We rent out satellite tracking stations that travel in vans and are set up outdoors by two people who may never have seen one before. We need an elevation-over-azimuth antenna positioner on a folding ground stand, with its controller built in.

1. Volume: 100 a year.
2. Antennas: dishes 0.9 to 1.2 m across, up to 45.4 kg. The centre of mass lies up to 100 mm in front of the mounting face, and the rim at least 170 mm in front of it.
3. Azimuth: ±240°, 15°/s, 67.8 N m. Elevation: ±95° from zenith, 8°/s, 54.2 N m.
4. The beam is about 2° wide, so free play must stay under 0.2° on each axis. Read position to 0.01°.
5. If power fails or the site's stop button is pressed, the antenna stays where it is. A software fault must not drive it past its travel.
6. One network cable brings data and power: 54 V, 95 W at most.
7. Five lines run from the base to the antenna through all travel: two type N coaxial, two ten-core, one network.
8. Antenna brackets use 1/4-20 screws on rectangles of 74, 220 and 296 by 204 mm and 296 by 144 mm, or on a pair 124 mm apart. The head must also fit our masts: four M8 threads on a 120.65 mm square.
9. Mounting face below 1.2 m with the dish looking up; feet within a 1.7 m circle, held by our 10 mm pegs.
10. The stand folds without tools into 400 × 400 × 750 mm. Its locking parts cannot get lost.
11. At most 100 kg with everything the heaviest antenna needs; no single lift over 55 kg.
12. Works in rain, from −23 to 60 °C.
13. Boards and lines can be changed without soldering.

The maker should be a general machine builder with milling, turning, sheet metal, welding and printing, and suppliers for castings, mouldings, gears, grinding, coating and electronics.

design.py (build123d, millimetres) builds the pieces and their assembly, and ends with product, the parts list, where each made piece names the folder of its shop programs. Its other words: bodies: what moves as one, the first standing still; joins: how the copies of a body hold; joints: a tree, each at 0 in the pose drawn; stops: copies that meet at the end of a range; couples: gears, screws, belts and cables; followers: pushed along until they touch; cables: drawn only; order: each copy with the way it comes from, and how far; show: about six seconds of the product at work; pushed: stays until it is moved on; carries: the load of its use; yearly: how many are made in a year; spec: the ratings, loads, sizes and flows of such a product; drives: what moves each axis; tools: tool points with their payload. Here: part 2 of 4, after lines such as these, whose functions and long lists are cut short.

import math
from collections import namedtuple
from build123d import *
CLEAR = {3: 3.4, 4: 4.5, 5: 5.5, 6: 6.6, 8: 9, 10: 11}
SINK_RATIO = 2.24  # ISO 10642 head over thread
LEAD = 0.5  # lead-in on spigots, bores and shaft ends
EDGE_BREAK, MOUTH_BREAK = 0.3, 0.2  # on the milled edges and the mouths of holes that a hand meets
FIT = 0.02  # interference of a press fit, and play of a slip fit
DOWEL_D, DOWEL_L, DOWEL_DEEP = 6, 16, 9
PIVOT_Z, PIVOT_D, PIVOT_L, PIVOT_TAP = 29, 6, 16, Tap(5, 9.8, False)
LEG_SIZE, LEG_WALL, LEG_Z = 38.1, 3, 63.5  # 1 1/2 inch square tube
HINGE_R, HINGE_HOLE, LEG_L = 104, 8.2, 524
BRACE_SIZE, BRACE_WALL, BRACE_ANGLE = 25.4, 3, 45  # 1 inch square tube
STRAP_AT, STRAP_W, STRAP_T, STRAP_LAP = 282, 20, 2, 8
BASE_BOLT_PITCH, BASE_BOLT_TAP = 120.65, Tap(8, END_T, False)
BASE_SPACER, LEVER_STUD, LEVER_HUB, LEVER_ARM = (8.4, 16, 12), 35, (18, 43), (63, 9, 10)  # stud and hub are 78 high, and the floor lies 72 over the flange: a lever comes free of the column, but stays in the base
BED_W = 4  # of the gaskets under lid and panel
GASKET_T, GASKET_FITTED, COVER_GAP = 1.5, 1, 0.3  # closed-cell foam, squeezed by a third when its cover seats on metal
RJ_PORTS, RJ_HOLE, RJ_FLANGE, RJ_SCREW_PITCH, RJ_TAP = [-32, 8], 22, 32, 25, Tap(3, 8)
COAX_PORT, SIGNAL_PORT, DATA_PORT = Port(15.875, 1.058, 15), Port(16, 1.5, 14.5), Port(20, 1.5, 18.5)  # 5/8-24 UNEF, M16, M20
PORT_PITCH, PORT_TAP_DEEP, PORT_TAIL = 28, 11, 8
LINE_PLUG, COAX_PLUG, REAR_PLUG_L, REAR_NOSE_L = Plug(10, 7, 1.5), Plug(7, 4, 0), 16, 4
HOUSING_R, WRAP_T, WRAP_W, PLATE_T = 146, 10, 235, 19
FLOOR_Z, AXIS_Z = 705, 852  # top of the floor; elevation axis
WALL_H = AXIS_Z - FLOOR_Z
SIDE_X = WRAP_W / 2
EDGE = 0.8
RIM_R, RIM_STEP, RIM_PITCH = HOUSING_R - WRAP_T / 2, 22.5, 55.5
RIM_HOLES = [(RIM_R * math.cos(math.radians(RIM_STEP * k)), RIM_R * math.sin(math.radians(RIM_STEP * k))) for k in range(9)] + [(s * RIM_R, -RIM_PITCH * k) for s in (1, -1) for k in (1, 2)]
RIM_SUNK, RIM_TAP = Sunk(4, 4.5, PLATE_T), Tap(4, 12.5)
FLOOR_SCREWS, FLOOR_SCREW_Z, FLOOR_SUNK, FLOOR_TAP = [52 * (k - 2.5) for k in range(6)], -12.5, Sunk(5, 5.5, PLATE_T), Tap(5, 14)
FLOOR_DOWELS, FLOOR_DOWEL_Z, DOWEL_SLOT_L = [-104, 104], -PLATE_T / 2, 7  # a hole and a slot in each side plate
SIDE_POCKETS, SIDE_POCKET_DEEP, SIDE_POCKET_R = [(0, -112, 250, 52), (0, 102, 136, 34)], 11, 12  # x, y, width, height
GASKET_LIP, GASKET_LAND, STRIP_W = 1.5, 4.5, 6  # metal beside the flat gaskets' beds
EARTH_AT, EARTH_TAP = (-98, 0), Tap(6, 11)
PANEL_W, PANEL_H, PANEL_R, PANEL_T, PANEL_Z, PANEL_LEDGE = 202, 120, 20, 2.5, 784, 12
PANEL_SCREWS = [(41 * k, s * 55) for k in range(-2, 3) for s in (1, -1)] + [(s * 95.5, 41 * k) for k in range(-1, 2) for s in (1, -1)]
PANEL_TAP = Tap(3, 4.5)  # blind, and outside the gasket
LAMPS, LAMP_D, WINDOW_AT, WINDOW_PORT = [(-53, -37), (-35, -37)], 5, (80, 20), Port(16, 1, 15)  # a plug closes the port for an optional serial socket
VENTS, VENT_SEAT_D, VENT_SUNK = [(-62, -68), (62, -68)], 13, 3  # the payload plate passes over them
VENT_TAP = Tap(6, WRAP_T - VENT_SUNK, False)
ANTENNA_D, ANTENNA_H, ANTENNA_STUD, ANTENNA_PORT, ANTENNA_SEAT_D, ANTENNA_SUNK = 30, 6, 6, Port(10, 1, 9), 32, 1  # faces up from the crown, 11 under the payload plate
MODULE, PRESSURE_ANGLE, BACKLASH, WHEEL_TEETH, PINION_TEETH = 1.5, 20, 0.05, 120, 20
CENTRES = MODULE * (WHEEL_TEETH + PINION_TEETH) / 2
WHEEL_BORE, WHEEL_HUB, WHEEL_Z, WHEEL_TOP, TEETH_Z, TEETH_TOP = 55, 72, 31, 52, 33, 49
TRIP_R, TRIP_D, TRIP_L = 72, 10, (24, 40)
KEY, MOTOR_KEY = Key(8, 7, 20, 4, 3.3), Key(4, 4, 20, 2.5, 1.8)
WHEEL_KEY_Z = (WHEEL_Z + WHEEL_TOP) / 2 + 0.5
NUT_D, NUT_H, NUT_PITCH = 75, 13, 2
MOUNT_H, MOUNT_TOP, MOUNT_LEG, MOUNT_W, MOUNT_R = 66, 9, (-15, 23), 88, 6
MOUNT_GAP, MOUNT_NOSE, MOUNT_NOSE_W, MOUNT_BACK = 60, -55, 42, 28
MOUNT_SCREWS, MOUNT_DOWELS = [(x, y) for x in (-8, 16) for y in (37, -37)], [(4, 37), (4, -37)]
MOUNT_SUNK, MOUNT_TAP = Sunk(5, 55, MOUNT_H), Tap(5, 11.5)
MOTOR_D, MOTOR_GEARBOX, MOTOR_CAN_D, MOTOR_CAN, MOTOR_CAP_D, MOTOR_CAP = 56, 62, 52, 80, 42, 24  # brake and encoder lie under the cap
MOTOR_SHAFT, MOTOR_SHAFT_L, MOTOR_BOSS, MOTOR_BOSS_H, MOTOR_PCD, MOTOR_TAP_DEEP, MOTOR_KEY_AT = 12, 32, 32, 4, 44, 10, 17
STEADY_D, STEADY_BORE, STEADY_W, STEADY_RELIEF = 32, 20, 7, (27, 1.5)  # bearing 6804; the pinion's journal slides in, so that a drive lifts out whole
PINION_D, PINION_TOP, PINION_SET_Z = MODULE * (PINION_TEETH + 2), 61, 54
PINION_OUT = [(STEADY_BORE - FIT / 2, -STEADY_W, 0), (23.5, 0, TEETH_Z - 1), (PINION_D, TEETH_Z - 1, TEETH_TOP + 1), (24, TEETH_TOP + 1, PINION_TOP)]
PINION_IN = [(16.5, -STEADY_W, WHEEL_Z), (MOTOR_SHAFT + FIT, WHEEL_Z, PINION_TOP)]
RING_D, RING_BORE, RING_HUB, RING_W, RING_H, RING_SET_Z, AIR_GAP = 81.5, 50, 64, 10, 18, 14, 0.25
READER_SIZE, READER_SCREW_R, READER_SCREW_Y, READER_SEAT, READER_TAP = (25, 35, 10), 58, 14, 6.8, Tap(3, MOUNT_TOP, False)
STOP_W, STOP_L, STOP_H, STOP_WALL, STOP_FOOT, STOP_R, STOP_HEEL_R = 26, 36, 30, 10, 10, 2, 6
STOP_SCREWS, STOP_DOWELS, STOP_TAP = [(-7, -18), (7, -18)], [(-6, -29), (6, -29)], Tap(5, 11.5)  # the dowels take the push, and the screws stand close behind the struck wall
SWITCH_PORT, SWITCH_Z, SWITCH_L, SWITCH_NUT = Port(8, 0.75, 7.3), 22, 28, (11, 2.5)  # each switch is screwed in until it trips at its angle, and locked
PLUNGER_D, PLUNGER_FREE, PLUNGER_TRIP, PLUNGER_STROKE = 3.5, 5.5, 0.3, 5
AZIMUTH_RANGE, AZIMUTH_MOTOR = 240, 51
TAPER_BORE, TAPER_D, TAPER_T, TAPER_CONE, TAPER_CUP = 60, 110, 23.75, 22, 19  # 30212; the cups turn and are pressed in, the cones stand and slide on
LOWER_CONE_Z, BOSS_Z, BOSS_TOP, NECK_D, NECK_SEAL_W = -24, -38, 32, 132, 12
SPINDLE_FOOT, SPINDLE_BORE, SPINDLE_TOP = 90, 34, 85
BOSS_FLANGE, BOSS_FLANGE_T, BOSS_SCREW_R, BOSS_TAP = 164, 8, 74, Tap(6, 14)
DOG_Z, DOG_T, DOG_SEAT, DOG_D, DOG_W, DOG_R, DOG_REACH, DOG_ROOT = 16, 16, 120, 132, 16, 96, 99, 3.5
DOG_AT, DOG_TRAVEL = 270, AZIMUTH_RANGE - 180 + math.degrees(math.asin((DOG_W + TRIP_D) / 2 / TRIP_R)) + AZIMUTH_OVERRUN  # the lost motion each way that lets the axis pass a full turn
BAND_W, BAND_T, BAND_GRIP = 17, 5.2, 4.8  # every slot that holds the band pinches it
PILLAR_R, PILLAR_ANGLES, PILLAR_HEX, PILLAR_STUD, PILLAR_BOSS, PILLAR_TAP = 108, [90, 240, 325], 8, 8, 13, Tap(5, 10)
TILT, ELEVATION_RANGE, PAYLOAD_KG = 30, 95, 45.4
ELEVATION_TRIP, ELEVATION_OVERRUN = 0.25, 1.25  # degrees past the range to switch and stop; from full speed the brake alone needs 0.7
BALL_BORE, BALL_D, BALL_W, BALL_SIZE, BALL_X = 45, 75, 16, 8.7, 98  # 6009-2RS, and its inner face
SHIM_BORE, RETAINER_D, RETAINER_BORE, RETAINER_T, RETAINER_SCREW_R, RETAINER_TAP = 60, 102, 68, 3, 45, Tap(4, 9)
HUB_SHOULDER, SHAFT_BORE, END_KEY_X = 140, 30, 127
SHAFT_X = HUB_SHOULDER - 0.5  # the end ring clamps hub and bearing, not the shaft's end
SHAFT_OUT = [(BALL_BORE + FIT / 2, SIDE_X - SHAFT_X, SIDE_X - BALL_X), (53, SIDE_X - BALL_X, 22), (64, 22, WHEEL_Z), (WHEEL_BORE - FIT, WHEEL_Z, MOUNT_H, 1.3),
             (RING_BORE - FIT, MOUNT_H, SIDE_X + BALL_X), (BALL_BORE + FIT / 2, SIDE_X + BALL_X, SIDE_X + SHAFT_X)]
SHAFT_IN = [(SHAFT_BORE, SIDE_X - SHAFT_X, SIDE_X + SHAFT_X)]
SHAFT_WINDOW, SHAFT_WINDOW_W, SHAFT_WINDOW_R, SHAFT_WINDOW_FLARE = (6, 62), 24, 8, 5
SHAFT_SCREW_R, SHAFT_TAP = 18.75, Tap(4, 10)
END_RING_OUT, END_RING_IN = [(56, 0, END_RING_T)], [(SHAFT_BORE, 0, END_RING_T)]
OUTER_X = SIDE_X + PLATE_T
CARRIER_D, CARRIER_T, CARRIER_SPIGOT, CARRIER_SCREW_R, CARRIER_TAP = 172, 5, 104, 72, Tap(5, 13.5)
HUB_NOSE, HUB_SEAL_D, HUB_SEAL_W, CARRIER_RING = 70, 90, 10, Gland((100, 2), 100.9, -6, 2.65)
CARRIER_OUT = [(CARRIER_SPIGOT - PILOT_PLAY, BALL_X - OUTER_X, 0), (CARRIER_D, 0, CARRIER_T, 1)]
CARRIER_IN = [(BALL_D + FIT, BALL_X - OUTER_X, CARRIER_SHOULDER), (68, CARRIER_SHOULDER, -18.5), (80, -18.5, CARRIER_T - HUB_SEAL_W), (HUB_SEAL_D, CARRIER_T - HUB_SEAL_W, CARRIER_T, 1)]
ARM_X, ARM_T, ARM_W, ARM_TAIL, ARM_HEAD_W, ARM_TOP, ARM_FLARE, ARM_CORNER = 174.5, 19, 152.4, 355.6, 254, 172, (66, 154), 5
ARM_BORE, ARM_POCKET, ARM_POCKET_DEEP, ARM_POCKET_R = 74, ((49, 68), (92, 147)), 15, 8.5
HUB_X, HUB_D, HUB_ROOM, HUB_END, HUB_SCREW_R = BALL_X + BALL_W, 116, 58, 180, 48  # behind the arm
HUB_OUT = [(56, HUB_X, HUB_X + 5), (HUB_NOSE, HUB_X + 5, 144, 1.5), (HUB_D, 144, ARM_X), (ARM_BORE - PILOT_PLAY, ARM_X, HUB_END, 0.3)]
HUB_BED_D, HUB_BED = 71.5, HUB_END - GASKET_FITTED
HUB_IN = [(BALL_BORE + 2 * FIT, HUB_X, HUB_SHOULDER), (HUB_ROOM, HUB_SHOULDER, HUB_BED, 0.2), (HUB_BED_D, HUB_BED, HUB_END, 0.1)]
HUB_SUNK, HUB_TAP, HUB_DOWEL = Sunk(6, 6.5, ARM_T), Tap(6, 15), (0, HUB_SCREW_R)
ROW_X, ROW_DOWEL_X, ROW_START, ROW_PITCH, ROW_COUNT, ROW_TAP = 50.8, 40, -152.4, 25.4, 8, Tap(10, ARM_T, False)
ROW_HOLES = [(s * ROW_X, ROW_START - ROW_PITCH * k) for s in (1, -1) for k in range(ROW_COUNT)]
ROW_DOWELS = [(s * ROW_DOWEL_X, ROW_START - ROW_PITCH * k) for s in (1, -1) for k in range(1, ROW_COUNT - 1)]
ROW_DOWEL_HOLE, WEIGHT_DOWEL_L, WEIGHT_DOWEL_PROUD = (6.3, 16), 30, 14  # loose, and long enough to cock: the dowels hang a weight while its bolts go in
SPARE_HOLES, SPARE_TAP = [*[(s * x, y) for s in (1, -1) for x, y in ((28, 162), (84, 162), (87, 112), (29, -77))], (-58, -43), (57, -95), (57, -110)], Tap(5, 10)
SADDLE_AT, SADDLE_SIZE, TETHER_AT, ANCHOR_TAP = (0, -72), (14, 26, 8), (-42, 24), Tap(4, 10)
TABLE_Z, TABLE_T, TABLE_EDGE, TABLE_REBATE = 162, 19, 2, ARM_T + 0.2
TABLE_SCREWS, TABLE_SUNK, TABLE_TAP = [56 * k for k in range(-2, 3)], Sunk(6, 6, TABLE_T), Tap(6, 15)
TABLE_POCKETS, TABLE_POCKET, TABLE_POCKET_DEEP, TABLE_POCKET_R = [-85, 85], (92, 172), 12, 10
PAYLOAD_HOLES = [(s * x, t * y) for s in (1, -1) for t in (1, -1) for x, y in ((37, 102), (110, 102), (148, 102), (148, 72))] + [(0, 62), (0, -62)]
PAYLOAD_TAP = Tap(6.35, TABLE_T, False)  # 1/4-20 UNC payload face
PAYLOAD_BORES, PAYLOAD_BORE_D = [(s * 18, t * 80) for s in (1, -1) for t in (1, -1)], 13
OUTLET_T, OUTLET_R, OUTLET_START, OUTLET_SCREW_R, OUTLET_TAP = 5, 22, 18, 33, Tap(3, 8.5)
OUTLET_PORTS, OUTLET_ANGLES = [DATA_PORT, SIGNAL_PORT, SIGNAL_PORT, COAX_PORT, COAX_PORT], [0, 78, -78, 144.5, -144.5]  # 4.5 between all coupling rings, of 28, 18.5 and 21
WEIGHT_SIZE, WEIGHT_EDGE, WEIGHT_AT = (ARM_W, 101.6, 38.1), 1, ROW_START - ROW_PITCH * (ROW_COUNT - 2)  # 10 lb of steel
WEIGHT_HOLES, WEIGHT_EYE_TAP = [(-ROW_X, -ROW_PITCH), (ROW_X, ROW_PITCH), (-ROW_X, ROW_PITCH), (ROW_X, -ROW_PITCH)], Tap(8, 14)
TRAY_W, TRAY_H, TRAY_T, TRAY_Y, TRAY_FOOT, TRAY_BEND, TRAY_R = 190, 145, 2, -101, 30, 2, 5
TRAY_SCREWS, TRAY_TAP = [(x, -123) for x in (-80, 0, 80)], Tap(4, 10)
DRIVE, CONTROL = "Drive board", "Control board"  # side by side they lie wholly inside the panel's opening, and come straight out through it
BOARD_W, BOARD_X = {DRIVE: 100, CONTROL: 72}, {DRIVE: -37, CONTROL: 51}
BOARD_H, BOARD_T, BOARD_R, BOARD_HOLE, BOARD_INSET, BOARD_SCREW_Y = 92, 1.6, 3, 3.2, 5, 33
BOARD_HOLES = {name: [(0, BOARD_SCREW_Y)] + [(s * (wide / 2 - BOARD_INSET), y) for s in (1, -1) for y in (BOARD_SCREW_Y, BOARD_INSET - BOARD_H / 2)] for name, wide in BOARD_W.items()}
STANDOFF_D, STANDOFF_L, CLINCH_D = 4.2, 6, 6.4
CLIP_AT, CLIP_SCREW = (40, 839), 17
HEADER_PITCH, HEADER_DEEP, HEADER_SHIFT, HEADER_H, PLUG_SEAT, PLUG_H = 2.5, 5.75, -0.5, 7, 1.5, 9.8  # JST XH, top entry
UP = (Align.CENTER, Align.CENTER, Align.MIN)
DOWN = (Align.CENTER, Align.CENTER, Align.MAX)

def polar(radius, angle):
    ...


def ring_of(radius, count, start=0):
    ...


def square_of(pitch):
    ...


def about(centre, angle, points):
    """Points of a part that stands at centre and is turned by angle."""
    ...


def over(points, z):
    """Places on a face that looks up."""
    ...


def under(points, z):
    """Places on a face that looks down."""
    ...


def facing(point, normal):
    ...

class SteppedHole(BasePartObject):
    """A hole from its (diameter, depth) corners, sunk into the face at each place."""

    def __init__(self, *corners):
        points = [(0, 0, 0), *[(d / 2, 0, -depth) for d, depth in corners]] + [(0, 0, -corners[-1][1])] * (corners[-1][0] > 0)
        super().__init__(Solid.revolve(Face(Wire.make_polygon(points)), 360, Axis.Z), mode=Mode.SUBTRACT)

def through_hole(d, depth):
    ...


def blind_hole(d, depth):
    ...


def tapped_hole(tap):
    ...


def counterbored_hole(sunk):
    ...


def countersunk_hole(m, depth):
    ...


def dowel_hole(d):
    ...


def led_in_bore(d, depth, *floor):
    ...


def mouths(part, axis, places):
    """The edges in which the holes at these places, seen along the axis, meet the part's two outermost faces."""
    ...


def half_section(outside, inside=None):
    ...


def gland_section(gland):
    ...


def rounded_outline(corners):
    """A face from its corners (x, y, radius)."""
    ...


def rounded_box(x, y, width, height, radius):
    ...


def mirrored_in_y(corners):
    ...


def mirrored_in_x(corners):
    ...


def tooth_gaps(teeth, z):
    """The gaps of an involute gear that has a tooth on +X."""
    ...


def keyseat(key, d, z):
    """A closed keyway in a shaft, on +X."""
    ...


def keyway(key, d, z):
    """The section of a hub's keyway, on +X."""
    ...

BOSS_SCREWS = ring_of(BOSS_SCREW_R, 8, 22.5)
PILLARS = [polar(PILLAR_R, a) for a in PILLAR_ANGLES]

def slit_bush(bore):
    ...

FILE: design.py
def make_pinion():
    _, start, end = PINION_OUT[2]
    with BuildPart() as pinion:
        revolve(half_section(PINION_OUT, PINION_IN))
        extrude(keyway(MOTOR_KEY, MOTOR_SHAFT, WHEEL_Z), amount=PINION_TOP - WHEEL_Z, mode=Mode.SUBTRACT)
        with Locations(facing((PINION_D / 2, 0, PINION_SET_Z), (1, 0, 0))):
            through_hole(4, PINION_D / 2)
        extrude(tooth_gaps(PINION_TEETH, start), amount=end - start, dir=(0, 0, 1), mode=Mode.SUBTRACT)
    return pinion.part


MOTOR_SCREWS = ring_of(MOTOR_PCD / 2, 4, 45)
READER_SCREWS = [(READER_SCREW_R - CENTRES, s * READER_SCREW_Y) for s in (1, -1)]


def mount_outline():
    return rounded_outline(mirrored_in_x([(MOUNT_NOSE, MOUNT_NOSE_W / 2, MOUNT_R), (MOUNT_LEG[0], MOUNT_W / 2, MOUNT_R), (MOUNT_LEG[1], MOUNT_W / 2, MOUNT_R), (MOUNT_BACK, MOUNT_NOSE_W / 2 - 5, MOUNT_R)]))


def make_motor_mount():
    clear = MOUNT_H - MOUNT_TOP
    with BuildPart() as mount:
        extrude(mount_outline(), amount=MOUNT_H)
        Box(2 * MOUNT_W, MOUNT_GAP, clear, align=UP, mode=Mode.SUBTRACT)  # room for the pinion between the legs
        with Locations((MOUNT_LEG[0], 0, 0)):
            Box(MOUNT_W, 2 * MOUNT_W, clear, align=(Align.MAX, Align.CENTER, Align.MIN), mode=Mode.SUBTRACT)  # and for the wheel
        with Locations((0, 0, MOUNT_H)):
            led_in_bore(MOTOR_BOSS + FIT, MOUNT_TOP)
        with Locations(*over(MOTOR_SCREWS, MOUNT_H)):
            through_hole(CLEAR[5], MOUNT_TOP)
        with Locations(*over(READER_SCREWS, MOUNT_H)):
            tapped_hole(READER_TAP)
        with Locations(*over(MOUNT_SCREWS, MOUNT_H)):
            counterbored_hole(MOUNT_SUNK)
        with Locations(*under(MOUNT_DOWELS, 0)):
            dowel_hole(DOWEL_D + FIT)
    return mount.part


SWITCH_HOLE = facing((0, 0, SWITCH_Z), (0, 1, 0))


def stop_outline():
    return rounded_outline(mirrored_in_y([(STOP_W / 2, -STOP_L, STOP_HEEL_R), (STOP_W / 2, 0, STOP_R)]))


def make_stop_block():
    with BuildPart() as block:
        extrude(stop_outline(), amount=STOP_H)
        with Locations((0, -STOP_WALL, STOP_FOOT)):
            Box(STOP_W, STOP_L, STOP_H, align=(Align.CENTER, Align.MAX, Align.MIN), mode=Mode.SUBTRACT)
        for places, d in ((STOP_SCREWS, CLEAR[STOP_TAP.m]), (STOP_DOWELS, DOWEL_D + FIT)):
            with Locations(*over(places, STOP_FOOT)):
                through_hole(d, STOP_FOOT)
        with Locations(SWITCH_HOLE):
            through_hole(SWITCH_PORT.m, STOP_WALL)
    return block.part


def stops(middle, travel, radius, half):
    """Centre and turn of the two stop blocks that a dog of that half width meets."""
    return [(about((0, 0), middle + s * travel, [(radius, s * half)])[0], middle + s * travel + 90 * (1 + s)) for s in (1, -1)]


AZIMUTH_STOPS = stops(DOG_AT, DOG_TRAVEL, DOG_R, DOG_W / 2)
ELEVATION_STOPS = stops(180, ELEVATION_RANGE + ELEVATION_OVERRUN, TRIP_R, TRIP_D / 2)


def stage_holes(angle, blocks):
    """Pinion bearing, mount screws, all dowels and stop screws in the plate that carries a stage."""
    centre, of_blocks = polar(CENTRES, angle), lambda points: [p for at, turn in blocks for p in about(at, turn, points)]
    return [centre], about(centre, angle, MOUNT_SCREWS), about(centre, angle, MOUNT_DOWELS) + of_blocks(STOP_DOWELS), of_blocks(STOP_SCREWS)


# ================================================================ housing
def floor_outline():
    with BuildSketch() as outline:
        Rectangle(WRAP_W, 2 * HOUSING_R)
    return outline.sketch


FLOOR_STAGE = stage_holes(AZIMUTH_MOTOR, AZIMUTH_STOPS)
SIDE_STAGE = [[(y, x) for x, y in holes] for holes in stage_holes(0, ELEVATION_STOPS)]  # seen from outside, motor on top
STEADY_SEAT = STEADY_D - FIT / 2
STEADY_FLOOR = [(STEADY_RELIEF[0], STEADY_W), (STEADY_RELIEF[0], STEADY_W + STEADY_RELIEF[1])]


STRIP_Y = [s * RIM_R for s in (1, -1)]


def make_floor_gasket():
    with BuildPart() as gasket:
        Box(WRAP_W, STRIP_W - 2 * COVER_GAP, GASKET_T, align=UP)
    return gasket.part


def make_floor():
    pinion, screws, dowels, stop_screws = FLOOR_STAGE
    with BuildPart() as floor:
        extrude(floor_outline(), amount=-PLATE_T)
        with Locations(*[(0, y) for y in STRIP_Y]):
            Box(WRAP_W, STRIP_W, GASKET_FITTED, align=DOWN, mode=Mode.SUBTRACT)
        led_in_bore(NECK_D, PLATE_T)
        with Locations(*pinion):
            led_in_bore(STEADY_SEAT, STEADY_W, *STEADY_FLOOR)
        for places, tap in ((BOSS_SCREWS, BOSS_TAP), (screws, MOUNT_TAP), (stop_screws, STOP_TAP), (TRAY_SCREWS, TRAY_TAP), (PILLARS, PILLAR_TAP)):
            with Locations(*places):
                tapped_hole(tap)
        with Locations(*dowels):
            dowel_hole(DOWEL_D - FIT)
        with Locations(*[facing((s * SIDE_X, y, FLOOR_SCREW_Z), (s, 0, 0)) for s in (1, -1) for y in FLOOR_SCREWS]):
            tapped_hole(FLOOR_TAP)
        with Locations(*[facing((s * SIDE_X, y, FLOOR_DOWEL_Z), (s, 0, 0)) for s in (1, -1) for y in FLOOR_DOWELS]):
            dowel_hole(DOWEL_D - FIT)
    return floor.part


def arch(radius, drop):
    with BuildSketch() as outline:
        with BuildLine():
            Polyline((-radius, 0), (-radius, -drop), (radius, -drop), (radius, 0))
            ThreePointArc((radius, 0), (0, radius), (-radius, 0))
        make_face()
    return outline.sketch


def side_outline():
    return arch(HOUSING_R, WALL_H + PLATE_T)


CARRIER_SCREWS = ring_of(CARRIER_SCREW_R, 6)
SIDE_SCREWS = [(y, FLOOR_SCREW_Z - WALL_H) for y in FLOOR_SCREWS]
SIDE_DOWELS = [(y, FLOOR_DOWEL_Z - WALL_H) for y in FLOOR_DOWELS]


def side_gasket_outline(gap):
    with BuildSketch() as outline:
        add(arch(HOUSING_R - GASKET_LIP - gap, WALL_H + PLATE_T - GASKET_LIP - gap))
        add(arch(HOUSING_R - WRAP_T + gap, WALL_H + GASKET_LAND + gap), mode=Mode.SUBTRACT)
        fillet(outline.vertices().filter_by_position(Axis.Y, -2 * WALL_H, -WALL_H), 4.5)
    return outline.sketch


SIDE_GASKET_HOLES = [(RIM_HOLES, CLEAR[RIM_SUNK.m]), (SIDE_SCREWS, CLEAR[FLOOR_SUNK.m]), (SIDE_DOWELS, DOWEL_D)]


def make_side_gasket():
    with BuildPart() as gasket:
        extrude(side_gasket_outline(COVER_GAP), amount=GASKET_T)
        for places, d in SIDE_GASKET_HOLES:
            with Locations(*places):
                Hole(d / 2)
    return gasket.part


def dowel_slot():
    with BuildSketch() as slot:
        with Locations(SIDE_DOWELS[1]):
            SlotOverall(DOWEL_SLOT_L, DOWEL_D + FIT)
    return slot.sketch


def side_plate(pockets):
    with BuildPart() as plate:
        extrude(side_outline(), amount=PLATE_T)
        chamfer(plate.edges().group_by(Axis.Z)[-1], EDGE)
        chamfer(plate.edges().group_by(Axis.Z)[0], EDGE_BREAK)
        extrude(side_gasket_outline(0), amount=GASKET_FITTED, mode=Mode.SUBTRACT)
        for pocket in pockets:
            extrude(rounded_box(*pocket, SIDE_POCKET_R), amount=SIDE_POCKET_DEEP, mode=Mode.SUBTRACT)
        with Locations((0, 0, PLATE_T)):
            led_in_bore(CARRIER_SPIGOT, PLATE_T)
        with Locations(*over(CARRIER_SCREWS, PLATE_T)):
            tapped_hole(CARRIER_TAP)
        for places, sunk in ((RIM_HOLES, RIM_SUNK), (SIDE_SCREWS, FLOOR_SUNK)):
            with Locations(*over(places, PLATE_T)):
                counterbored_hole(sunk)
        chamfer(mouths(plate, Axis.Z, RIM_HOLES + SIDE_SCREWS), MOUTH_BREAK)
        with Locations(*under(SIDE_DOWELS[:1], 0)):
            dowel_hole(DOWEL_D + FIT)
        extrude(dowel_slot(), amount=DOWEL_DEEP, mode=Mode.SUBTRACT)
    return plate.part


def make_right_plate():
    with BuildPart() as plate:
        add(side_plate(SIDE_POCKETS))
        with Locations((*EARTH_AT, PLATE_T)):
            tapped_hole(EARTH_TAP)
    return plate.part


def make_left_plate():
    pinion, screws, dowels, stop_screws = SIDE_STAGE
    with BuildPart() as plate:
        add(side_plate(SIDE_POCKETS[:1]))
        with Locations(*under(pinion, 0)):
            led_in_bore(STEADY_SEAT, STEADY_W, *STEADY_FLOOR)
        for places, tap in ((screws, MOUNT_TAP), (stop_screws, STOP_TAP)):
            with Locations(*under(places, 0)):
                tapped_hole(tap)
        with Locations(*under(dowels, 0)):
            dowel_hole(DOWEL_D - FIT)
    return plate.part


def panel_outline(inset=0):
    return rounded_box(0, 0, PANEL_W - 2 * inset, PANEL_H - 2 * inset, PANEL_R - inset)


PANEL_FACE = Plane((0, -HOUSING_R, PANEL_Z - AXIS_Z), (1, 0, 0), (0, -1, 0))
PANEL_BED = PANEL_T + GASKET_FITTED


def make_wrap_cover():
    with BuildPart() as wrap:
        extrude(Plane.YZ * arch(HOUSING_R, WALL_H), amount=SIDE_X, both=True)
        chamfer(wrap.edges().filter_by(Axis.X, reverse=True) + wrap.edges().filter_by(Axis.X).group_by(Axis.Z)[0], EDGE_BREAK)
        extrude(Plane.YZ * arch(HOUSING_R - WRAP_T, WALL_H + PLATE_T), amount=WRAP_W, both=True, mode=Mode.SUBTRACT)
        extrude(PANEL_FACE * panel_outline(), amount=-PANEL_T, mode=Mode.SUBTRACT)
        chamfer(wrap.faces().sort_by(Axis.Y)[0].inner_wires().edges(), EDGE_BREAK)
        extrude(PANEL_FACE * panel_outline(PANEL_LEDGE - BED_W), amount=-PANEL_BED, mode=Mode.SUBTRACT)
        extrude(PANEL_FACE * panel_outline(PANEL_LEDGE), amount=-WRAP_T, mode=Mode.SUBTRACT)
        with Locations(*[PANEL_FACE.location * place for place in over(PANEL_SCREWS, -PANEL_T)]):
            tapped_hole(PANEL_TAP)
        with Locations(*[PANEL_FACE.location * place for place in over(VENTS, 0)]):
            SteppedHole((VENT_SEAT_D, 0), (VENT_SEAT_D, VENT_SUNK), (VENT_TAP.m, VENT_SUNK), (VENT_TAP.m, WRAP_T))
        with Locations((0, 0, HOUSING_R)):
            SteppedHole((ANTENNA_SEAT_D, 0), (ANTENNA_SEAT_D, ANTENNA_SUNK), (ANTENNA_PORT.m, ANTENNA_SUNK), (ANTENNA_PORT.m, WRAP_T + 1))
        with Locations(*[facing((s * SIDE_X, y, z), (s, 0, 0)) for s in (1, -1) for y, z in RIM_HOLES]):
            tapped_hole(RIM_TAP)
    return wrap.part


def make_panel():
    with BuildPart() as panel:
        extrude(panel_outline(COVER_GAP), amount=PANEL_T)
        with Locations(*over(PANEL_SCREWS, PANEL_T)):
            countersunk_hole(PANEL_TAP.m, PANEL_T)
        with Locations(*LAMPS):
            Hole(LAMP_D / 2)
        with Locations(WINDOW_AT):
            Hole(WINDOW_PORT.m / 2)
    return panel.part


def make_panel_gasket():
    with BuildPart() as gasket:
        extrude(panel_outline(PANEL_LEDGE - BED_W + COVER_GAP), amount=GASKET_T)
        extrude(panel_outline(PANEL_LEDGE), amount=GASKET_T, mode=Mode.SUBTRACT)
    return gasket.part


TRAY_STANDOFFS = [(BOARD_X[name] + x, PANEL_Z - FLOOR_Z + y) for name, holes in BOARD_HOLES.items() for x, y in holes]
TRAY_CLINCH = (CLIP_AT[0] + CLIP_SCREW, CLIP_AT[1] - FLOOR_Z)


def make_board_tray():
    with BuildPart() as tray:
        with BuildSketch(Plane.YZ):
            with Locations((TRAY_Y, 0)):
                Rectangle(TRAY_FOOT, TRAY_T, align=(Align.MAX, Align.MIN))
                Rectangle(TRAY_T, TRAY_H, align=(Align.MAX, Align.MIN))
        extrude(amount=TRAY_W / 2, both=True)
        for y, z, radius in ((TRAY_Y, 0, TRAY_BEND + TRAY_T), (TRAY_Y - TRAY_T, TRAY_T, TRAY_BEND)):
            fillet(tray.edges().filter_by(Axis.X).sort_by_distance((0, y, z))[0], radius)
        fillet(tray.edges().filter_by(Axis.Y).group_by(Axis.Z)[-1] + tray.edges().filter_by(Axis.Z).group_by(Axis.Y)[0], TRAY_R)
        with Locations(*over(TRAY_SCREWS, TRAY_T)):
            through_hole(CLEAR[TRAY_TAP.m], TRAY_T)
        for places, d in ((TRAY_STANDOFFS, STANDOFF_D), ([TRAY_CLINCH], CLINCH_D)):
            with Locations(*[facing((x, TRAY_Y, z), (0, 1, 0)) for x, z in places]):
                through_hole(d, TRAY_T)
    return tray.part


def bare_board(name):
    with BuildPart() as board:
        extrude(rounded_box(0, 0, BOARD_W[name], BOARD_H, BOARD_R), amount=BOARD_T)
        with Locations(*BOARD_HOLES[name]):
            Hole(BOARD_HOLE / 2)
    return board.part


def make_drive_board():
    return bare_board(DRIVE)


def make_control_board():
    return bare_board(CONTROL)


# ================================================================ elevation axis and cradle
RETAINER_SCREWS = ring_of(RETAINER_SCREW_R, 6)


def make_bearing_carrier():
    with BuildPart() as carrier:
        revolve(half_section(CARRIER_OUT, CARRIER_IN))
        revolve(gland_section(CARRIER_RING), mode=Mode.SUBTRACT)
        with Locations(*over(CARRIER_SCREWS, CARRIER_T)):
            countersunk_hole(CARRIER_TAP.m, CARRIER_T)
        with Locations(*under(RETAINER_SCREWS, BALL_X - OUTER_X)):
            tapped_hole(RETAINER_TAP)
    return carrier.part


def make_bearing_cap():
    with BuildPart() as cap:
        Cylinder(RETAINER_D / 2, RETAINER_T, align=UP)
        Hole(RETAINER_BORE / 2)
        with Locations(*RETAINER_SCREWS):
            Hole(CLEAR[RETAINER_TAP.m] / 2)
    return cap.part


SHAFT_KEYS = [(BALL_BORE, SIDE_X - END_KEY_X), (WHEEL_BORE, WHEEL_KEY_Z), (BALL_BORE, SIDE_X + END_KEY_X)]
SHAFT_SCREWS = ring_of(SHAFT_SCREW_R, 4, 45)


def shaft_window():
    return rounded_box(0, SIDE_X + sum(SHAFT_WINDOW) / 2, SHAFT_WINDOW_W, SHAFT_WINDOW[1] - SHAFT_WINDOW[0], SHAFT_WINDOW_R)


def make_elevation_shaft():
    with BuildPart() as shaft:
        revolve(half_section(SHAFT_OUT, SHAFT_IN))
        for d, z in SHAFT_KEYS:
            extrude(keyseat(KEY, d, z), amount=KEY.h, mode=Mode.SUBTRACT)
        extrude(Plane.YZ * shaft_window(), amount=RING_BORE, mode=Mode.SUBTRACT)  # the payload lines enter here
        extrude(Plane.YZ.offset(RING_BORE / 2 - SHAFT_WINDOW_FLARE) * shaft_window(), amount=SHAFT_WINDOW_FLARE, taper=-45, mode=Mode.SUBTRACT)
        with Locations(*under(SHAFT_SCREWS, SIDE_X - SHAFT_X), *over(SHAFT_SCREWS, SIDE_X + SHAFT_X)):
            tapped_hole(SHAFT_TAP)
    return shaft.part


def make_shaft_bush():
    return slit_bush(SHAFT_BORE)


def make_end_ring():
    with BuildPart() as ring:
        revolve(half_section(END_RING_OUT, END_RING_IN))
        with Locations(*SHAFT_SCREWS):
            Hole(CLEAR[SHAFT_TAP.m] / 2)
    return ring.part


HUB_SCREWS = ring_of(HUB_SCREW_R, 6)
OUTLETS, OUTLET_SCREWS = [polar(OUTLET_R, OUTLET_START + a) for a in OUTLET_ANGLES], ring_of(OUTLET_SCREW_R, 5, OUTLET_START + 36)
OUTLET_D = ARM_BORE - 2 * COVER_GAP


def make_hub():
    with BuildPart() as hub:
        revolve(half_section(HUB_OUT, HUB_IN))
        extrude(keyway(KEY, BALL_BORE, HUB_X), amount=HUB_SHOULDER - HUB_X, mode=Mode.SUBTRACT)
        with Locations(*over(about((0, 0), -90, HUB_SCREWS), ARM_X)):
            tapped_hole(HUB_TAP)
        with Locations(*over(about((0, 0), -90, [HUB_DOWEL]), ARM_X)):
            dowel_hole(DOWEL_D - FIT)
        with Locations(*over(about((0, 0), -90, OUTLET_SCREWS), HUB_BED)):
            tapped_hole(OUTLET_TAP)
    return hub.part


def make_blanking_plate():
    with BuildPart() as plate:
        Cylinder(OUTLET_D / 2, OUTLET_T, align=UP)
        with Locations(*OUTLET_SCREWS):
            Hole(CLEAR[OUTLET_TAP.m] / 2)
    return plate.part


def make_outlet_gasket():
    with BuildPart() as gasket:
        Cylinder(HUB_BED_D / 2 - 0.1, GASKET_T, align=UP)
        Hole(HUB_ROOM / 2)
        with Locations(*OUTLET_SCREWS):
            Hole(OUTLET_TAP.m / 2 + 0.1)
    return gasket.part


def make_outlet_plate():
    with BuildPart() as plate:
        add(make_blanking_plate())
        for at, port in zip(OUTLETS, OUTLET_PORTS):
            with Locations(at):
                Hole(port.m / 2)
    return plate.part


def arm_outline():
    return rounded_outline(mirrored_in_y([(ARM_W / 2, -ARM_TAIL, ARM_CORNER), (ARM_W / 2, ARM_FLARE[0], 12), (ARM_HEAD_W / 2, ARM_FLARE[1], ARM_CORNER), (ARM_HEAD_W / 2, ARM_TOP, 0)]))


def arm_pocket():
    return rounded_outline(mirrored_in_y([(x, y, ARM_POCKET_R) for x, y in ARM_POCKET]))

def make_arm():
    with BuildPart() as arm:
        extrude(arm_outline(), amount=ARM_T)
        extrude(Plane.XY.offset(ARM_T) * arm_pocket(), amount=-ARM_POCKET_DEEP, mode=Mode.SUBTRACT)
        Hole(ARM_BORE / 2)
        chamfer(arm.edges().group_by(Axis.Z)[0] + arm.edges().group_by(Axis.Z)[-1], LEAD)
        with Locations(*over(HUB_SCREWS, ARM_T)):
            counterbored_hole(HUB_SUNK)
        with Locations((*HUB_DOWEL, ARM_T)):
            through_hole(DOWEL_D + FIT, ARM_T)
        for places, tap in ((ROW_HOLES, ROW_TAP), (SPARE_HOLES, SPARE_TAP), ([SADDLE_AT, TETHER_AT], ANCHOR_TAP)):
            with Locations(*over(places, ARM_T)):
                tapped_hole(tap)
        with Locations(*over(ROW_DOWELS, ARM_T)):
            blind_hole(*ROW_DOWEL_HOLE)
        with Locations(*[facing((x, ARM_TOP, ARM_T / 2), (0, 1, 0)) for x in TABLE_SCREWS]):
            tapped_hole(TABLE_TAP)
        chamfer(mouths(arm, Axis.Z, HUB_SCREWS + ROW_HOLES + ROW_DOWELS + SPARE_HOLES), MOUTH_BREAK)
    return arm.part


TABLE_L, TABLE_STEP = 2 * (ARM_X + ARM_T), ARM_TOP - TABLE_Z
TABLE_REBATE_EDGES = [(TABLE_L / 2 - TABLE_REBATE, 0), (TABLE_L / 2, TABLE_STEP)]
TABLE_HOLES = [(s * (ARM_X + ARM_T / 2), y) for s in (1, -1) for y in TABLE_SCREWS]


def table_outline():
    return rounded_box(0, 0, TABLE_L, ARM_HEAD_W, 1)


def make_payload_plate():
    with BuildPart() as plate:
        extrude(table_outline(), amount=TABLE_T)
        chamfer(plate.edges().group_by(Axis.Z)[-1], LEAD)
        with Locations((TABLE_L / 2, 0, 0), (-TABLE_L / 2, 0, 0)):
            Box(2 * TABLE_REBATE, 2 * ARM_HEAD_W, TABLE_STEP, align=UP, mode=Mode.SUBTRACT)  # rebates that locate the arms
        chamfer(plate.edges().filter_by(Axis.X).group_by(Axis.Z)[0], TABLE_EDGE)
        for x in TABLE_POCKETS:
            extrude(rounded_box(x, 0, *TABLE_POCKET, TABLE_POCKET_R), amount=TABLE_POCKET_DEEP, mode=Mode.SUBTRACT)
        chamfer(plate.faces().sort_by(Axis.Z)[0].inner_wires().edges(), LEAD)
        with BuildSketch(Plane.XZ):  # chamfers along both edges of each rebate
            with Locations(*[(s * x, z) for s in (1, -1) for x, z in TABLE_REBATE_EDGES]):
                RegularPolygon(LEAD, 4)
        extrude(amount=ARM_HEAD_W, both=True, mode=Mode.SUBTRACT)
        with Locations(*over(TABLE_HOLES, TABLE_T)):
            counterbored_hole(TABLE_SUNK)
        with Locations(*over(PAYLOAD_HOLES, TABLE_T)):
            tapped_hole(PAYLOAD_TAP)
        with Locations(*over(PAYLOAD_BORES, TABLE_T)):
            through_hole(PAYLOAD_BORE_D, TABLE_T)
        chamfer(mouths(plate, Axis.Z, TABLE_HOLES + PAYLOAD_HOLES + PAYLOAD_BORES), MOUTH_BREAK)
    return plate.part


WEIGHT_DOWELS = [(s * ROW_DOWEL_X, 0) for s in (1, -1)]


def weight_outline():
    return rounded_box(0, 0, *WEIGHT_SIZE[:2], ARM_CORNER)


def make_weight():
    _, length, thick = WEIGHT_SIZE
    with BuildPart() as weight:
        extrude(weight_outline(), amount=thick)
        chamfer(weight.edges().filter_by(Axis.Z, reverse=True), WEIGHT_EDGE)
        with Locations(*over(WEIGHT_HOLES, thick)):
            through_hole(CLEAR[ROW_TAP.m], thick)
        with Locations(*over(WEIGHT_DOWELS, thick)):
            through_hole(DOWEL_D - FIT, thick)
            through_hole(*ROW_DOWEL_HOLE)
        with Locations(facing((0, -length / 2, thick / 2), (0, -1, 0))):
            tapped_hole(WEIGHT_EYE_TAP)
    return weight.part


# ================================================================ bought parts
CAP_HEAD = {3: (5.5, 2.5), 4: (7, 3), 5: (8.5, 4), 6: (10, 5), 8: (13, 6), 10: (16, 8)}  # ISO 4762: head, key
BUTTON_HEAD = {3: (5.7, 1.65, 2), 4: (7.6, 2.2, 2.5), 5: (9.5, 2.75, 3)}  # ISO 7380: head, height, key
WASHER = {8: (8.4, 16, 1.6), 10: (10.5, 20, 2)}  # ISO 7089


def hexagon(across, z):
    with BuildSketch(Plane.XY.offset(z)) as shape:
        RegularPolygon(across / 2, 6, major_radius=False)
    return shape.sketch


def make_cap_screw(m, length):
    head, key = CAP_HEAD[m]
    with BuildPart() as screw:
        revolve(half_section([(m, -length, 0, 0.1 * m), (head, 0, m, 0.06 * m)]))
        extrude(hexagon(key, m), amount=-0.55 * m, mode=Mode.SUBTRACT)
    return screw.part


def make_button_screw(m, length):
    head, high, key = BUTTON_HEAD[m]
    with BuildPart() as screw:
        with BuildSketch(Plane.XZ):
            with BuildLine():
                Polyline((0.3 * head, high), (0, high), (0, -length), (0.4 * m, -length), (m / 2, 0.1 * m - length), (m / 2, 0), (head / 2, 0), (head / 2, 0.15 * high))
                RadiusArc((head / 2, 0.15 * high), (0.3 * head, high), -0.6 * head)
            make_face()
        revolve()
        extrude(hexagon(key, high), amount=-0.6 * high, mode=Mode.SUBTRACT)
    return screw.part


def make_countersunk_screw(m, length):
    head = SINK_RATIO * m / 2
    with BuildPart() as screw:
        with BuildSketch(Plane.XZ):
            Polygon((0, 0), (0, -length), (0.4 * m, -length), (m / 2, 0.1 * m - length), (m / 2, m / 2 - head), (head, 0), align=None)
        revolve()
        extrude(hexagon(BUTTON_HEAD[m][2], 0), amount=-0.38 * m, mode=Mode.SUBTRACT)
    return screw.part


def make_set_screw(m, length):
    with BuildPart() as screw:
        revolve(half_section([(m, -length, 0, 0.1 * m)]))
        extrude(hexagon(m / 2, 0), amount=-0.55 * m, mode=Mode.SUBTRACT)
    return screw.part


def make_clamping_lever():
    d, high = LEVER_HUB
    with BuildPart() as lever:
        revolve(half_section([(BASE_BOLT_TAP.m, -LEVER_STUD, 0, 0.8), (d, 0, high, 1)]))
        with Locations((0, 0, high - LEVER_ARM[2] - 2)):
            Box(*LEVER_ARM, align=(Align.MIN, Align.CENTER, Align.MIN))
    return lever.part


def make_shoulder_screw():
    with BuildPart() as screw:
        revolve(half_section([(PIVOT_TAP.m, -9.5, -2.4), (3.9, -2.4, 0), (PIVOT_D, 0, PIVOT_L, 0.15), (10, PIVOT_L, PIVOT_L + 4.5, 0.3)]))
        extrude(hexagon(3, PIVOT_L + 4.5), amount=-2.4, mode=Mode.SUBTRACT)
    return screw.part


def make_ring(bore, outside, high):
    with BuildPart() as ring:
        Cylinder(outside / 2, high, align=UP)
        Hole(bore / 2)
    return ring.part


def make_o_ring(bore, cord):
    with BuildPart() as ring:
        Torus((bore + cord) / 2, cord / 2)
    return ring.part


def make_hex_nut(m, across, high, collar=0):
    with BuildPart() as nut:
        extrude(hexagon(across, 0), amount=high)
        Cone(0.48 * across + 1.73 * high, 0.48 * across, high, align=UP, mode=Mode.INTERSECT)
        if collar:
            Cylinder(0.46 * across, high + collar, align=UP)
        Hole(m / 2)
    return nut.part


def make_clinch_nut():
    with BuildPart() as nut:
        Cylinder(8.7 / 2, 2, align=UP)
        Cylinder(CLINCH_D / 2, 0.9, align=DOWN)
        Hole(5 / 2)
    return nut.part


def make_dowel(d, length):
    with BuildPart() as dowel:
        revolve(half_section([(d, 0, length, 0.1 * d)]))
    return dowel.part


def make_key(key):
    with BuildPart() as bar:
        with BuildSketch():
            SlotOverall(key.l, key.w)
        extrude(amount=key.h)
        chamfer(bar.edges().filter_by(Axis.Z, reverse=True), 0.04 * key.w)
    return bar.part


DETENT_PIN_D = 8  # pin diameter
DETENT_PIN_GRIP = 38.5  # grip length, shoulder to ball: a leg's width, since the upper pin holds the folded leg too
DETENT_PIN_TIP = 8.5  # length past the grip
DETENT_PIN_BALL = 3  # ball diameter
DETENT_PIN_OUT = 0.65  # how far the ball stands out
DETENT_PIN_SHOULDER = 12  # shoulder diameter
DETENT_PIN_ST = 2.5  # shoulder thickness
DETENT_PIN_TAB = 9  # height of the flattened end above the shoulder
DETENT_PIN_TT = 4  # thickness of the flattened end
DETENT_PIN_EYE = 2.8  # hole for the ring
DETENT_PIN_WIRE = 1.8  # ring wire
DETENT_PIN_RING = 25  # ring, outer diameter


def make_detent_pin_pin():
    up, down = (Align.CENTER, Align.CENTER, Align.MIN), (Align.CENTER, Align.CENTER, Align.MAX)
    with BuildPart() as pin:
        Cylinder(DETENT_PIN_D / 2, DETENT_PIN_ST + DETENT_PIN_TAB, align=up)
        fillet(pin.edges().sort_by(Axis.Z)[-1], 0.8)
        with Locations((DETENT_PIN_TT / 2 + DETENT_PIN_D, 0, DETENT_PIN_ST), (-DETENT_PIN_TT / 2 - DETENT_PIN_D, 0, DETENT_PIN_ST)):  # flats at the end
            Box(2 * DETENT_PIN_D, 2 * DETENT_PIN_D, DETENT_PIN_TAB, align=up, mode=Mode.SUBTRACT)
        with Locations(Location((0, 0, DETENT_PIN_ST + DETENT_PIN_TAB - DETENT_PIN_EYE / 2 - 1.5), (0, 90, 0))):
            Cylinder(DETENT_PIN_EYE / 2, 2 * DETENT_PIN_D, mode=Mode.SUBTRACT)
        Cylinder(DETENT_PIN_SHOULDER / 2, DETENT_PIN_ST, align=up)
        chamfer(pin.edges().filter_by(GeomType.CIRCLE).group_by(SortBy.RADIUS)[-1], 0.3)
        Cylinder(DETENT_PIN_D / 2, DETENT_PIN_GRIP + DETENT_PIN_TIP, align=down)
        chamfer(pin.edges().sort_by(Axis.Z)[0], 0.15 * DETENT_PIN_D)
        with Locations((DETENT_PIN_D / 2 + DETENT_PIN_OUT - DETENT_PIN_BALL / 2, 0, -DETENT_PIN_GRIP - DETENT_PIN_BALL / 2)):
            Sphere(DETENT_PIN_BALL / 2)
    return pin.part


def make_detent_pin_ring():
    with BuildPart() as ring:
        middle = DETENT_PIN_ST + DETENT_PIN_TAB - DETENT_PIN_EYE / 2 - 1.5 + (DETENT_PIN_RING - DETENT_PIN_WIRE) / 2
        with Locations(Location((0, 0, middle), (90, 0, 0))):
            Torus((DETENT_PIN_RING - DETENT_PIN_WIRE) / 2, DETENT_PIN_WIRE / 2)
    return ring.part


SUPPLY_D = 6


def make_cable_strap():
    half = BRACE_SIZE / 2
    with BuildPart() as strap:
        with BuildSketch(Plane.YZ) as loop:
            Polygon((half, -half), (half, half + SUPPLY_D + 1), (0, half + SUPPLY_D + 1), (-half, half), (-half, -half), align=None)
            offset(amount=STRAP_T)
            Polygon((half, -half), (half, half + SUPPLY_D + 1), (0, half + SUPPLY_D + 1), (-half, half), (-half, -half), align=None, mode=Mode.SUBTRACT)
            with Locations((-half, 0)):
                RectangleRounded(STRAP_LAP, BRACE_SIZE + 2 * STRAP_T, STRAP_T, align=(Align.MAX, Align.CENTER))  # its end is doubled back under the brace
        extrude(amount=STRAP_W / 2, both=True)
    return strap.part


def make_taper_cup():
    with BuildPart() as cup:
        with BuildSketch(Plane.XZ):
            Polygon((45.4, 0), (TAPER_D / 2 - 1.5, 0), (TAPER_D / 2, 1.5), (TAPER_D / 2, TAPER_CUP), (50.5, TAPER_CUP), align=None)
        revolve()
    return cup.part


def make_taper_cone():
    rollers, lean, roller_d, roller_l, pitch_r, middle = 19, 13.1, 11.8, 15, 42.5, 12.1
    with BuildPart() as cone:
        with BuildSketch(Plane.XZ):
            Polygon((TAPER_BORE / 2, TAPER_T - TAPER_CONE), (36.5, TAPER_T - TAPER_CONE), (36.5, 4.6), (35.1, 4.6), (38.1, 19.6), (42.2, 19.6), (42.2, TAPER_T), (TAPER_BORE / 2 + 1.5, TAPER_T), (TAPER_BORE / 2, TAPER_T - 1.5), align=None)
            Polygon((41.4, 3.1), (42.8, 3.1), (47, 21.1), (45.6, 21.1), align=None)  # cage
        revolve()
        with Locations(*[Rot(0, 0, 360 * k / rollers) * Pos(pitch_r, 0, middle) * Rot(0, lean, 0) for k in range(rollers)]):
            Cone(0.475 * roller_d, 0.515 * roller_d, roller_l)
    return cone.part


def make_inner_ring(bore, outside, wide, ball=0):
    with BuildPart() as ring:
        revolve(half_section([(bore + 0.315 * (outside - bore), 0, wide, 0.1)], [(bore, 0, wide, 0.3 + wide / 25)]))
        if ball:
            with Locations((0, 0, wide / 2)):
                Torus((bore + outside) / 4, ball / 2 + 0.1, mode=Mode.SUBTRACT)  # raceway
    return ring.part


def make_outer_ring(bore, outside, wide, ball=0):
    inner, race, inset = bore + 0.33 * (outside - bore), bore + 0.7 * (outside - bore), wide / 20
    with BuildPart() as ring:
        revolve(half_section([(outside, 0, wide, 0.3 + wide / 25)], [(race, 0, inset, 0.1), (inner, inset, wide - inset, 0.1), (race, wide - inset, wide, 0.1)]))
        if ball:
            with Locations((0, 0, wide / 2)):
                Torus((bore + outside) / 4, ball / 2)  # the row of balls
    return ring.part


def make_lip_seal(shaft, outside, wide):
    r, room = shaft / 2, (outside - shaft) / 2
    case = [(0.93, 0), (1, 0.1), (1, 0.9), (0.93, 1), (0.76, 1), (0.72, 0.95), (0.72, 0.28)]
    lip = [(0.3, 0.28), (0.25, 0.42), (0.3, 0.56), (0.3, 0.76), (0.36, 0.8), (0.36, 0.88), (0.3, 0.95), (0.23, 0.95), (0, 0.72), (0.205, 0.28), (0.22, 0)]
    with BuildPart() as seal:
        with BuildSketch(Plane.XZ):
            Polygon(*[(r + a * room, b * wide) for a, b in case], *[(r + a * wide, b * wide) for a, b in lip], align=None)
        revolve()
    return seal.part


def make_shaft_nut():
    with BuildPart() as nut:
        revolve(half_section([(NUT_D - 6, 0, 1.5), (NUT_D, 1.5, NUT_H)], [(WHEEL_BORE, 0, NUT_H)]))
        with PolarLocations(NUT_D / 2, 4):
            Box(6, 7, NUT_H, align=UP, mode=Mode.SUBTRACT)
    return nut.part


MOTOR_LEAD = (MOTOR_CAP_D / 2 + 5, 0, -MOTOR_GEARBOX - MOTOR_CAN - MOTOR_CAP / 2)


def make_gearmotor():
    can = -MOTOR_GEARBOX - MOTOR_CAN
    with BuildPart() as motor:
        revolve(half_section([(MOTOR_CAP_D, can - MOTOR_CAP, can, 1.5), (MOTOR_CAN_D, can, -MOTOR_GEARBOX, 1), (MOTOR_D, -MOTOR_GEARBOX, 0), (MOTOR_BOSS, 0, MOTOR_BOSS_H)]))
        with Locations(MOTOR_LEAD):
            Box(10, 20, 8, align=(Align.MAX, Align.CENTER, Align.CENTER))  # eight-way plug for motor, brake and encoder
        with Locations(*MOTOR_SCREWS):
            through_hole(5, MOTOR_TAP_DEEP)
        with Locations((0, 0, MOTOR_BOSS_H)):
            through_hole(MOTOR_SHAFT + 0.1, MOTOR_BOSS_H + MOTOR_TAP_DEEP)
    return motor.part


def make_motor_shaft():
    with BuildPart() as shaft:
        revolve(half_section([(MOTOR_SHAFT, -MOTOR_TAP_DEEP, MOTOR_SHAFT_L)]))
        extrude(keyseat(MOTOR_KEY, MOTOR_SHAFT, MOTOR_KEY_AT), amount=MOTOR_KEY.h, mode=Mode.SUBTRACT)
    return shaft.part


RING_SET_ANGLES = [90, 180]


def make_encoder_ring():
    with BuildPart() as ring:
        revolve(half_section([(RING_D, 0, RING_W), (RING_HUB, RING_W, RING_H)], [(RING_BORE, 0, RING_H)]))
        with Locations(*[facing((*polar(RING_HUB / 2, a), RING_SET_Z), (*polar(1, a), 0)) for a in RING_SET_ANGLES]):
            through_hole(4, RING_HUB / 2)
    return ring.part


READER_LEAD, READER_BOSS = (RING_D / 2 + 10, 0, READER_SIZE[2] + 3), 7  # the lead leaves sideways, from a boss that swivels


def make_encoder_reader():
    deep, long, high = READER_SIZE
    with BuildPart() as reader:
        extrude(rounded_box(RING_D / 2 + AIR_GAP + deep / 2, 0, deep, long, 1.5), amount=high)
        with Locations(READER_LEAD):
            Cylinder(READER_BOSS / 2, 6)
        for wide, sink in ((CLEAR[3], high), (5.8, high - READER_SEAT)):  # slots that set the air gap
            with BuildSketch(Plane.XY.offset(high)):
                with Locations((READER_SCREW_R, READER_SCREW_Y), (READER_SCREW_R, -READER_SCREW_Y)):
                    SlotCenterToCenter(2, wide)
            extrude(amount=-sink, mode=Mode.SUBTRACT)
    return reader.part


def make_limit_switch():
    with BuildPart() as switch:
        revolve(half_section([(SWITCH_PORT.m, -SWITCH_L, 0)]))
        through_hole(PLUNGER_D + 0.1, 2 * PLUNGER_STROKE)
    return switch.part


def make_switch_plunger():
    with BuildPart() as plunger:
        revolve(half_section([(PLUNGER_D, PLUNGER_FREE - 2 * PLUNGER_STROKE, PLUNGER_FREE)]))
    return plunger.part


def make_pillar():
    with BuildPart() as pillar:
        extrude(hexagon(PILLAR_HEX, 0), amount=SPINDLE_TOP)
        revolve(half_section([(PILLAR_TAP.m, -PILLAR_STUD, 0)]))
        with Locations((0, 0, SPINDLE_TOP)):
            tapped_hole(PILLAR_TAP)
    return pillar.part


def plug_section(ways, play):
    with BuildSketch(Plane.XY.offset(PLUG_SEAT)) as section:
        with Locations((0, HEADER_SHIFT)):
            Rectangle(HEADER_PITCH * ways + 0.7 + play, HEADER_DEEP - 1.65 + play)
            Rectangle(HEADER_PITCH * ways - 2.1 + play, HEADER_DEEP / 2 + play, align=(Align.CENTER, Align.MIN))  # key
    return section.sketch


def make_header(ways):
    with BuildPart() as header:
        with Locations((0, HEADER_SHIFT, 0)):
            Box(HEADER_PITCH * ways + 2.4, HEADER_DEEP, HEADER_H, align=UP)
        extrude(plug_section(ways, 0.1), amount=HEADER_H, mode=Mode.SUBTRACT)
    return header.part


PLUG_LEAD = (0, HEADER_SHIFT, PLUG_H)


def make_header_plug(ways):
    with BuildPart() as plug:
        extrude(plug_section(ways, 0), amount=PLUG_H - PLUG_SEAT)
    return plug.part


def plug_nose(plug, z):
    with BuildSketch(Plane.XY.offset(z)) as nose:
        Circle(plug.nose / 2)
        if plug.key:
            Rectangle(plug.nose / 2 + plug.key / 2, plug.key, align=(Align.MIN, Align.CENTER))
    return nose.sketch


def make_rear_plug(plug):
    with BuildPart() as body:
        revolve(half_section([(plug.d, -REAR_PLUG_L, 0)]))
        extrude(plug_nose(plug, 0), amount=REAR_NOSE_L)
    return body.part


RJ_NOSE, RJ_NOSE_L, RJ_FLANGE_T, RJ_TAIL, RJ_PLUG_L = 22, 16, 3, 20, 52


def make_rj45_receptacle():
    with BuildPart() as receptacle:
        revolve(half_section([(RJ_HOLE - 0.4, -RJ_TAIL, 0), (RJ_NOSE, 0, RJ_NOSE_L)]))
        extrude(rounded_box(0, 0, RJ_FLANGE, RJ_FLANGE, 3), amount=RJ_FLANGE_T)
        with Locations((0, 0, RJ_NOSE_L)):
            Box(12, 8.5, 14, align=DOWN, mode=Mode.SUBTRACT)
        with Locations(*over(square_of(RJ_SCREW_PITCH), RJ_FLANGE_T)):
            through_hole(CLEAR[RJ_TAP.m], RJ_FLANGE_T)
        extrude(plug_nose(LINE_PLUG, -RJ_TAIL), amount=REAR_NOSE_L, mode=Mode.SUBTRACT)
    return receptacle.part


RJ_COUPLED = 10


def make_rj45_plug():
    with BuildPart() as plug:
        revolve(half_section([(28, 0, 16, 1), (24, 16, 38, 1), (13, 38, RJ_PLUG_L - 2, 1)]))
        extrude(hexagon(18, 38), amount=9)
        Cylinder(RJ_NOSE / 2, RJ_COUPLED, align=UP, mode=Mode.SUBTRACT)
    return plug.part


CAP_L, DATA_RISE, HANGING_CAP = 24, 6, (-47, -90, 548)


def make_dust_cap():
    with BuildPart() as cap:
        revolve(half_section([(26, 0, 15, 1), (9, 15, CAP_L, 1)]))
        Cylinder(RJ_NOSE / 2, RJ_COUPLED, align=UP, mode=Mode.SUBTRACT)
    return cap.part


def make_data_socket():
    with BuildPart() as socket:
        revolve(half_section([(12, -PORT_TAIL, -OUTLET_T), (DATA_PORT.m, -OUTLET_T, 0), (25, 0, RJ_FLANGE_T), (RJ_NOSE, RJ_FLANGE_T, RJ_NOSE_L + DATA_RISE)]))
        with Locations((0, 0, RJ_NOSE_L + DATA_RISE)):
            Box(12, 8.5, 14, align=DOWN, mode=Mode.SUBTRACT)
        extrude(plug_nose(LINE_PLUG, -PORT_TAIL), amount=REAR_NOSE_L, mode=Mode.SUBTRACT)
    return socket.part


def make_coax_socket():
    with BuildPart() as socket:
        revolve(half_section([(8, -PORT_TAIL, -OUTLET_T), (COAX_PORT.m, -OUTLET_T, 17)]))  # type N jack, 5/8-24 UNEF
        extrude(hexagon(17.5, 0), amount=3)
        with BuildSketch(Plane.XY.offset(17)):
            Circle(4.2)
            Circle(1.5, mode=Mode.SUBTRACT)
        extrude(amount=-9, mode=Mode.SUBTRACT)
        extrude(plug_nose(COAX_PLUG, -PORT_TAIL), amount=REAR_NOSE_L, mode=Mode.SUBTRACT)
    return socket.part


SIGNAL_NOSE_L, SIGNAL_COUPLED = 11, 6


def make_signal_socket():
    with BuildPart() as socket:
        revolve(half_section([(12, -PORT_TAIL, -OUTLET_T), (SIGNAL_PORT.m, -OUTLET_T, SIGNAL_NOSE_L)]))  # IEC 61076-2-106, M16 x 0.75 coupling
        extrude(hexagon(19, 0), amount=3)
        with BuildSketch(Plane.XY.offset(SIGNAL_NOSE_L)):
            Circle(6.8)
            Circle(5.9, mode=Mode.SUBTRACT)
        extrude(amount=-8, mode=Mode.SUBTRACT)
        extrude(plug_nose(LINE_PLUG, -PORT_TAIL), amount=REAR_NOSE_L, mode=Mode.SUBTRACT)
    return socket.part


def make_bridging_plug():
    with BuildPart() as plug:
        revolve(half_section([(18.5, 0, 14, 0.5), (15, 14, 24, 1)]))
        Cylinder(SIGNAL_PORT.m / 2, SIGNAL_COUPLED, align=UP, mode=Mode.SUBTRACT)
    return plug.part


BOARD_Y = TRAY_Y - STANDOFF_L
PIPE_L = HOUSING_R + BOARD_Y - BOARD_T - 3


def make_light_pipe():
    with BuildPart() as pipe:
        revolve(half_section([(4, -PIPE_L, -6), (LAMP_D, -6, 0), (10, 0, 1.5)]))
    return pipe.part


def make_window_plug():
    with BuildPart() as plug:
        revolve(half_section([(WINDOW_PORT.m, -8, 0), (25, 0, 2)]))
        with Locations((0, 0, 2)):
            Box(3, 12, 1.2, align=DOWN, mode=Mode.SUBTRACT)
        Cylinder(6.6, 8, align=DOWN, mode=Mode.SUBTRACT)
    return plug.part


def make_patch_antenna():
    with BuildPart() as antenna:
        Cylinder(ANTENNA_D / 2, ANTENNA_H, align=UP)
        fillet(antenna.edges().sort_by(Axis.Z)[-1], ANTENNA_H - 1)
        revolve(half_section([(ANTENNA_PORT.m, -ANTENNA_STUD, 0)]))
    return antenna.part


def make_vent():
    with BuildPart() as vent:
        revolve(half_section([(VENT_TAP.m, -8, 0)]))
        extrude(hexagon(9, 0), amount=3.5)
    return vent.part


def make_earth_stud():
    with BuildPart() as stud:
        revolve(half_section([(EARTH_TAP.m, -9, 0), (11, 0, 12, 2)]))
        extrude(hexagon(11.5, 0), amount=5)
    return stud.part


SADDLE_SEAT = 4


def make_cable_saddle():
    wide, long, high = SADDLE_SIZE
    with BuildPart() as saddle:
        extrude(rounded_box(0, 0, wide, long, 2), amount=high)
        with Locations((0, 0, SADDLE_SEAT)):
            Box(wide, 9, high, align=UP, mode=Mode.SUBTRACT)
        with Locations((0, 8.5, 4), (0, -8.5, 4)):
            Box(wide, 5, 2, mode=Mode.SUBTRACT)  # tunnels for the ties
        Hole(CLEAR[ANCHOR_TAP.m] / 2)
    return saddle.part


CLIP_T, CLIP_LINER, CLIP_W = 0.8, 1.5, 12
CLIP_RISE = BAND_GRIP / 2 + CLIP_LINER + CLIP_T


def make_p_clip():
    with BuildPart() as clip:
        with BuildSketch(Plane.XZ):
            with Locations((0, CLIP_RISE)):
                RectangleRounded(BAND_W + 2 * (CLIP_LINER + CLIP_T), 2 * CLIP_RISE, 3)
            Rectangle(CLIP_SCREW + 6, 2 * CLIP_T, align=Align.MIN)
            with Locations((0, CLIP_RISE)):
                RectangleRounded(BAND_W, BAND_GRIP, 1, mode=Mode.SUBTRACT)
        extrude(amount=CLIP_W / 2, both=True)
        with Locations((CLIP_SCREW, 0, 2 * CLIP_T)):
            through_hole(5.3, 2 * CLIP_T)
    return clip.part


# ================================================================ places
FLIP = Rot(180, 0, 0)
QUARTERS, SIDES = range(0, 360, 90), (1, -1)


def lift(z):
    return Pos(0, 0, z)


def turn(angle):
    return Rot(0, 0, angle)


def on(frames, places):
    """Each of the places in each of the frames."""
    return [frame * place for frame in frames for place in places]


def key_place(key, d, z):
    return Location(Plane((d / 2 - key.shaft, 0, z), (0, 0, 1), (1, 0, 0)))


# stand: x runs out along a leg, y up
UPRIGHTS = [turn(a) * Rot(90, 0, 0) for a in QUARTERS]
LEGS = on(UPRIGHTS, [Pos(HINGE_R, LEG_Z)])
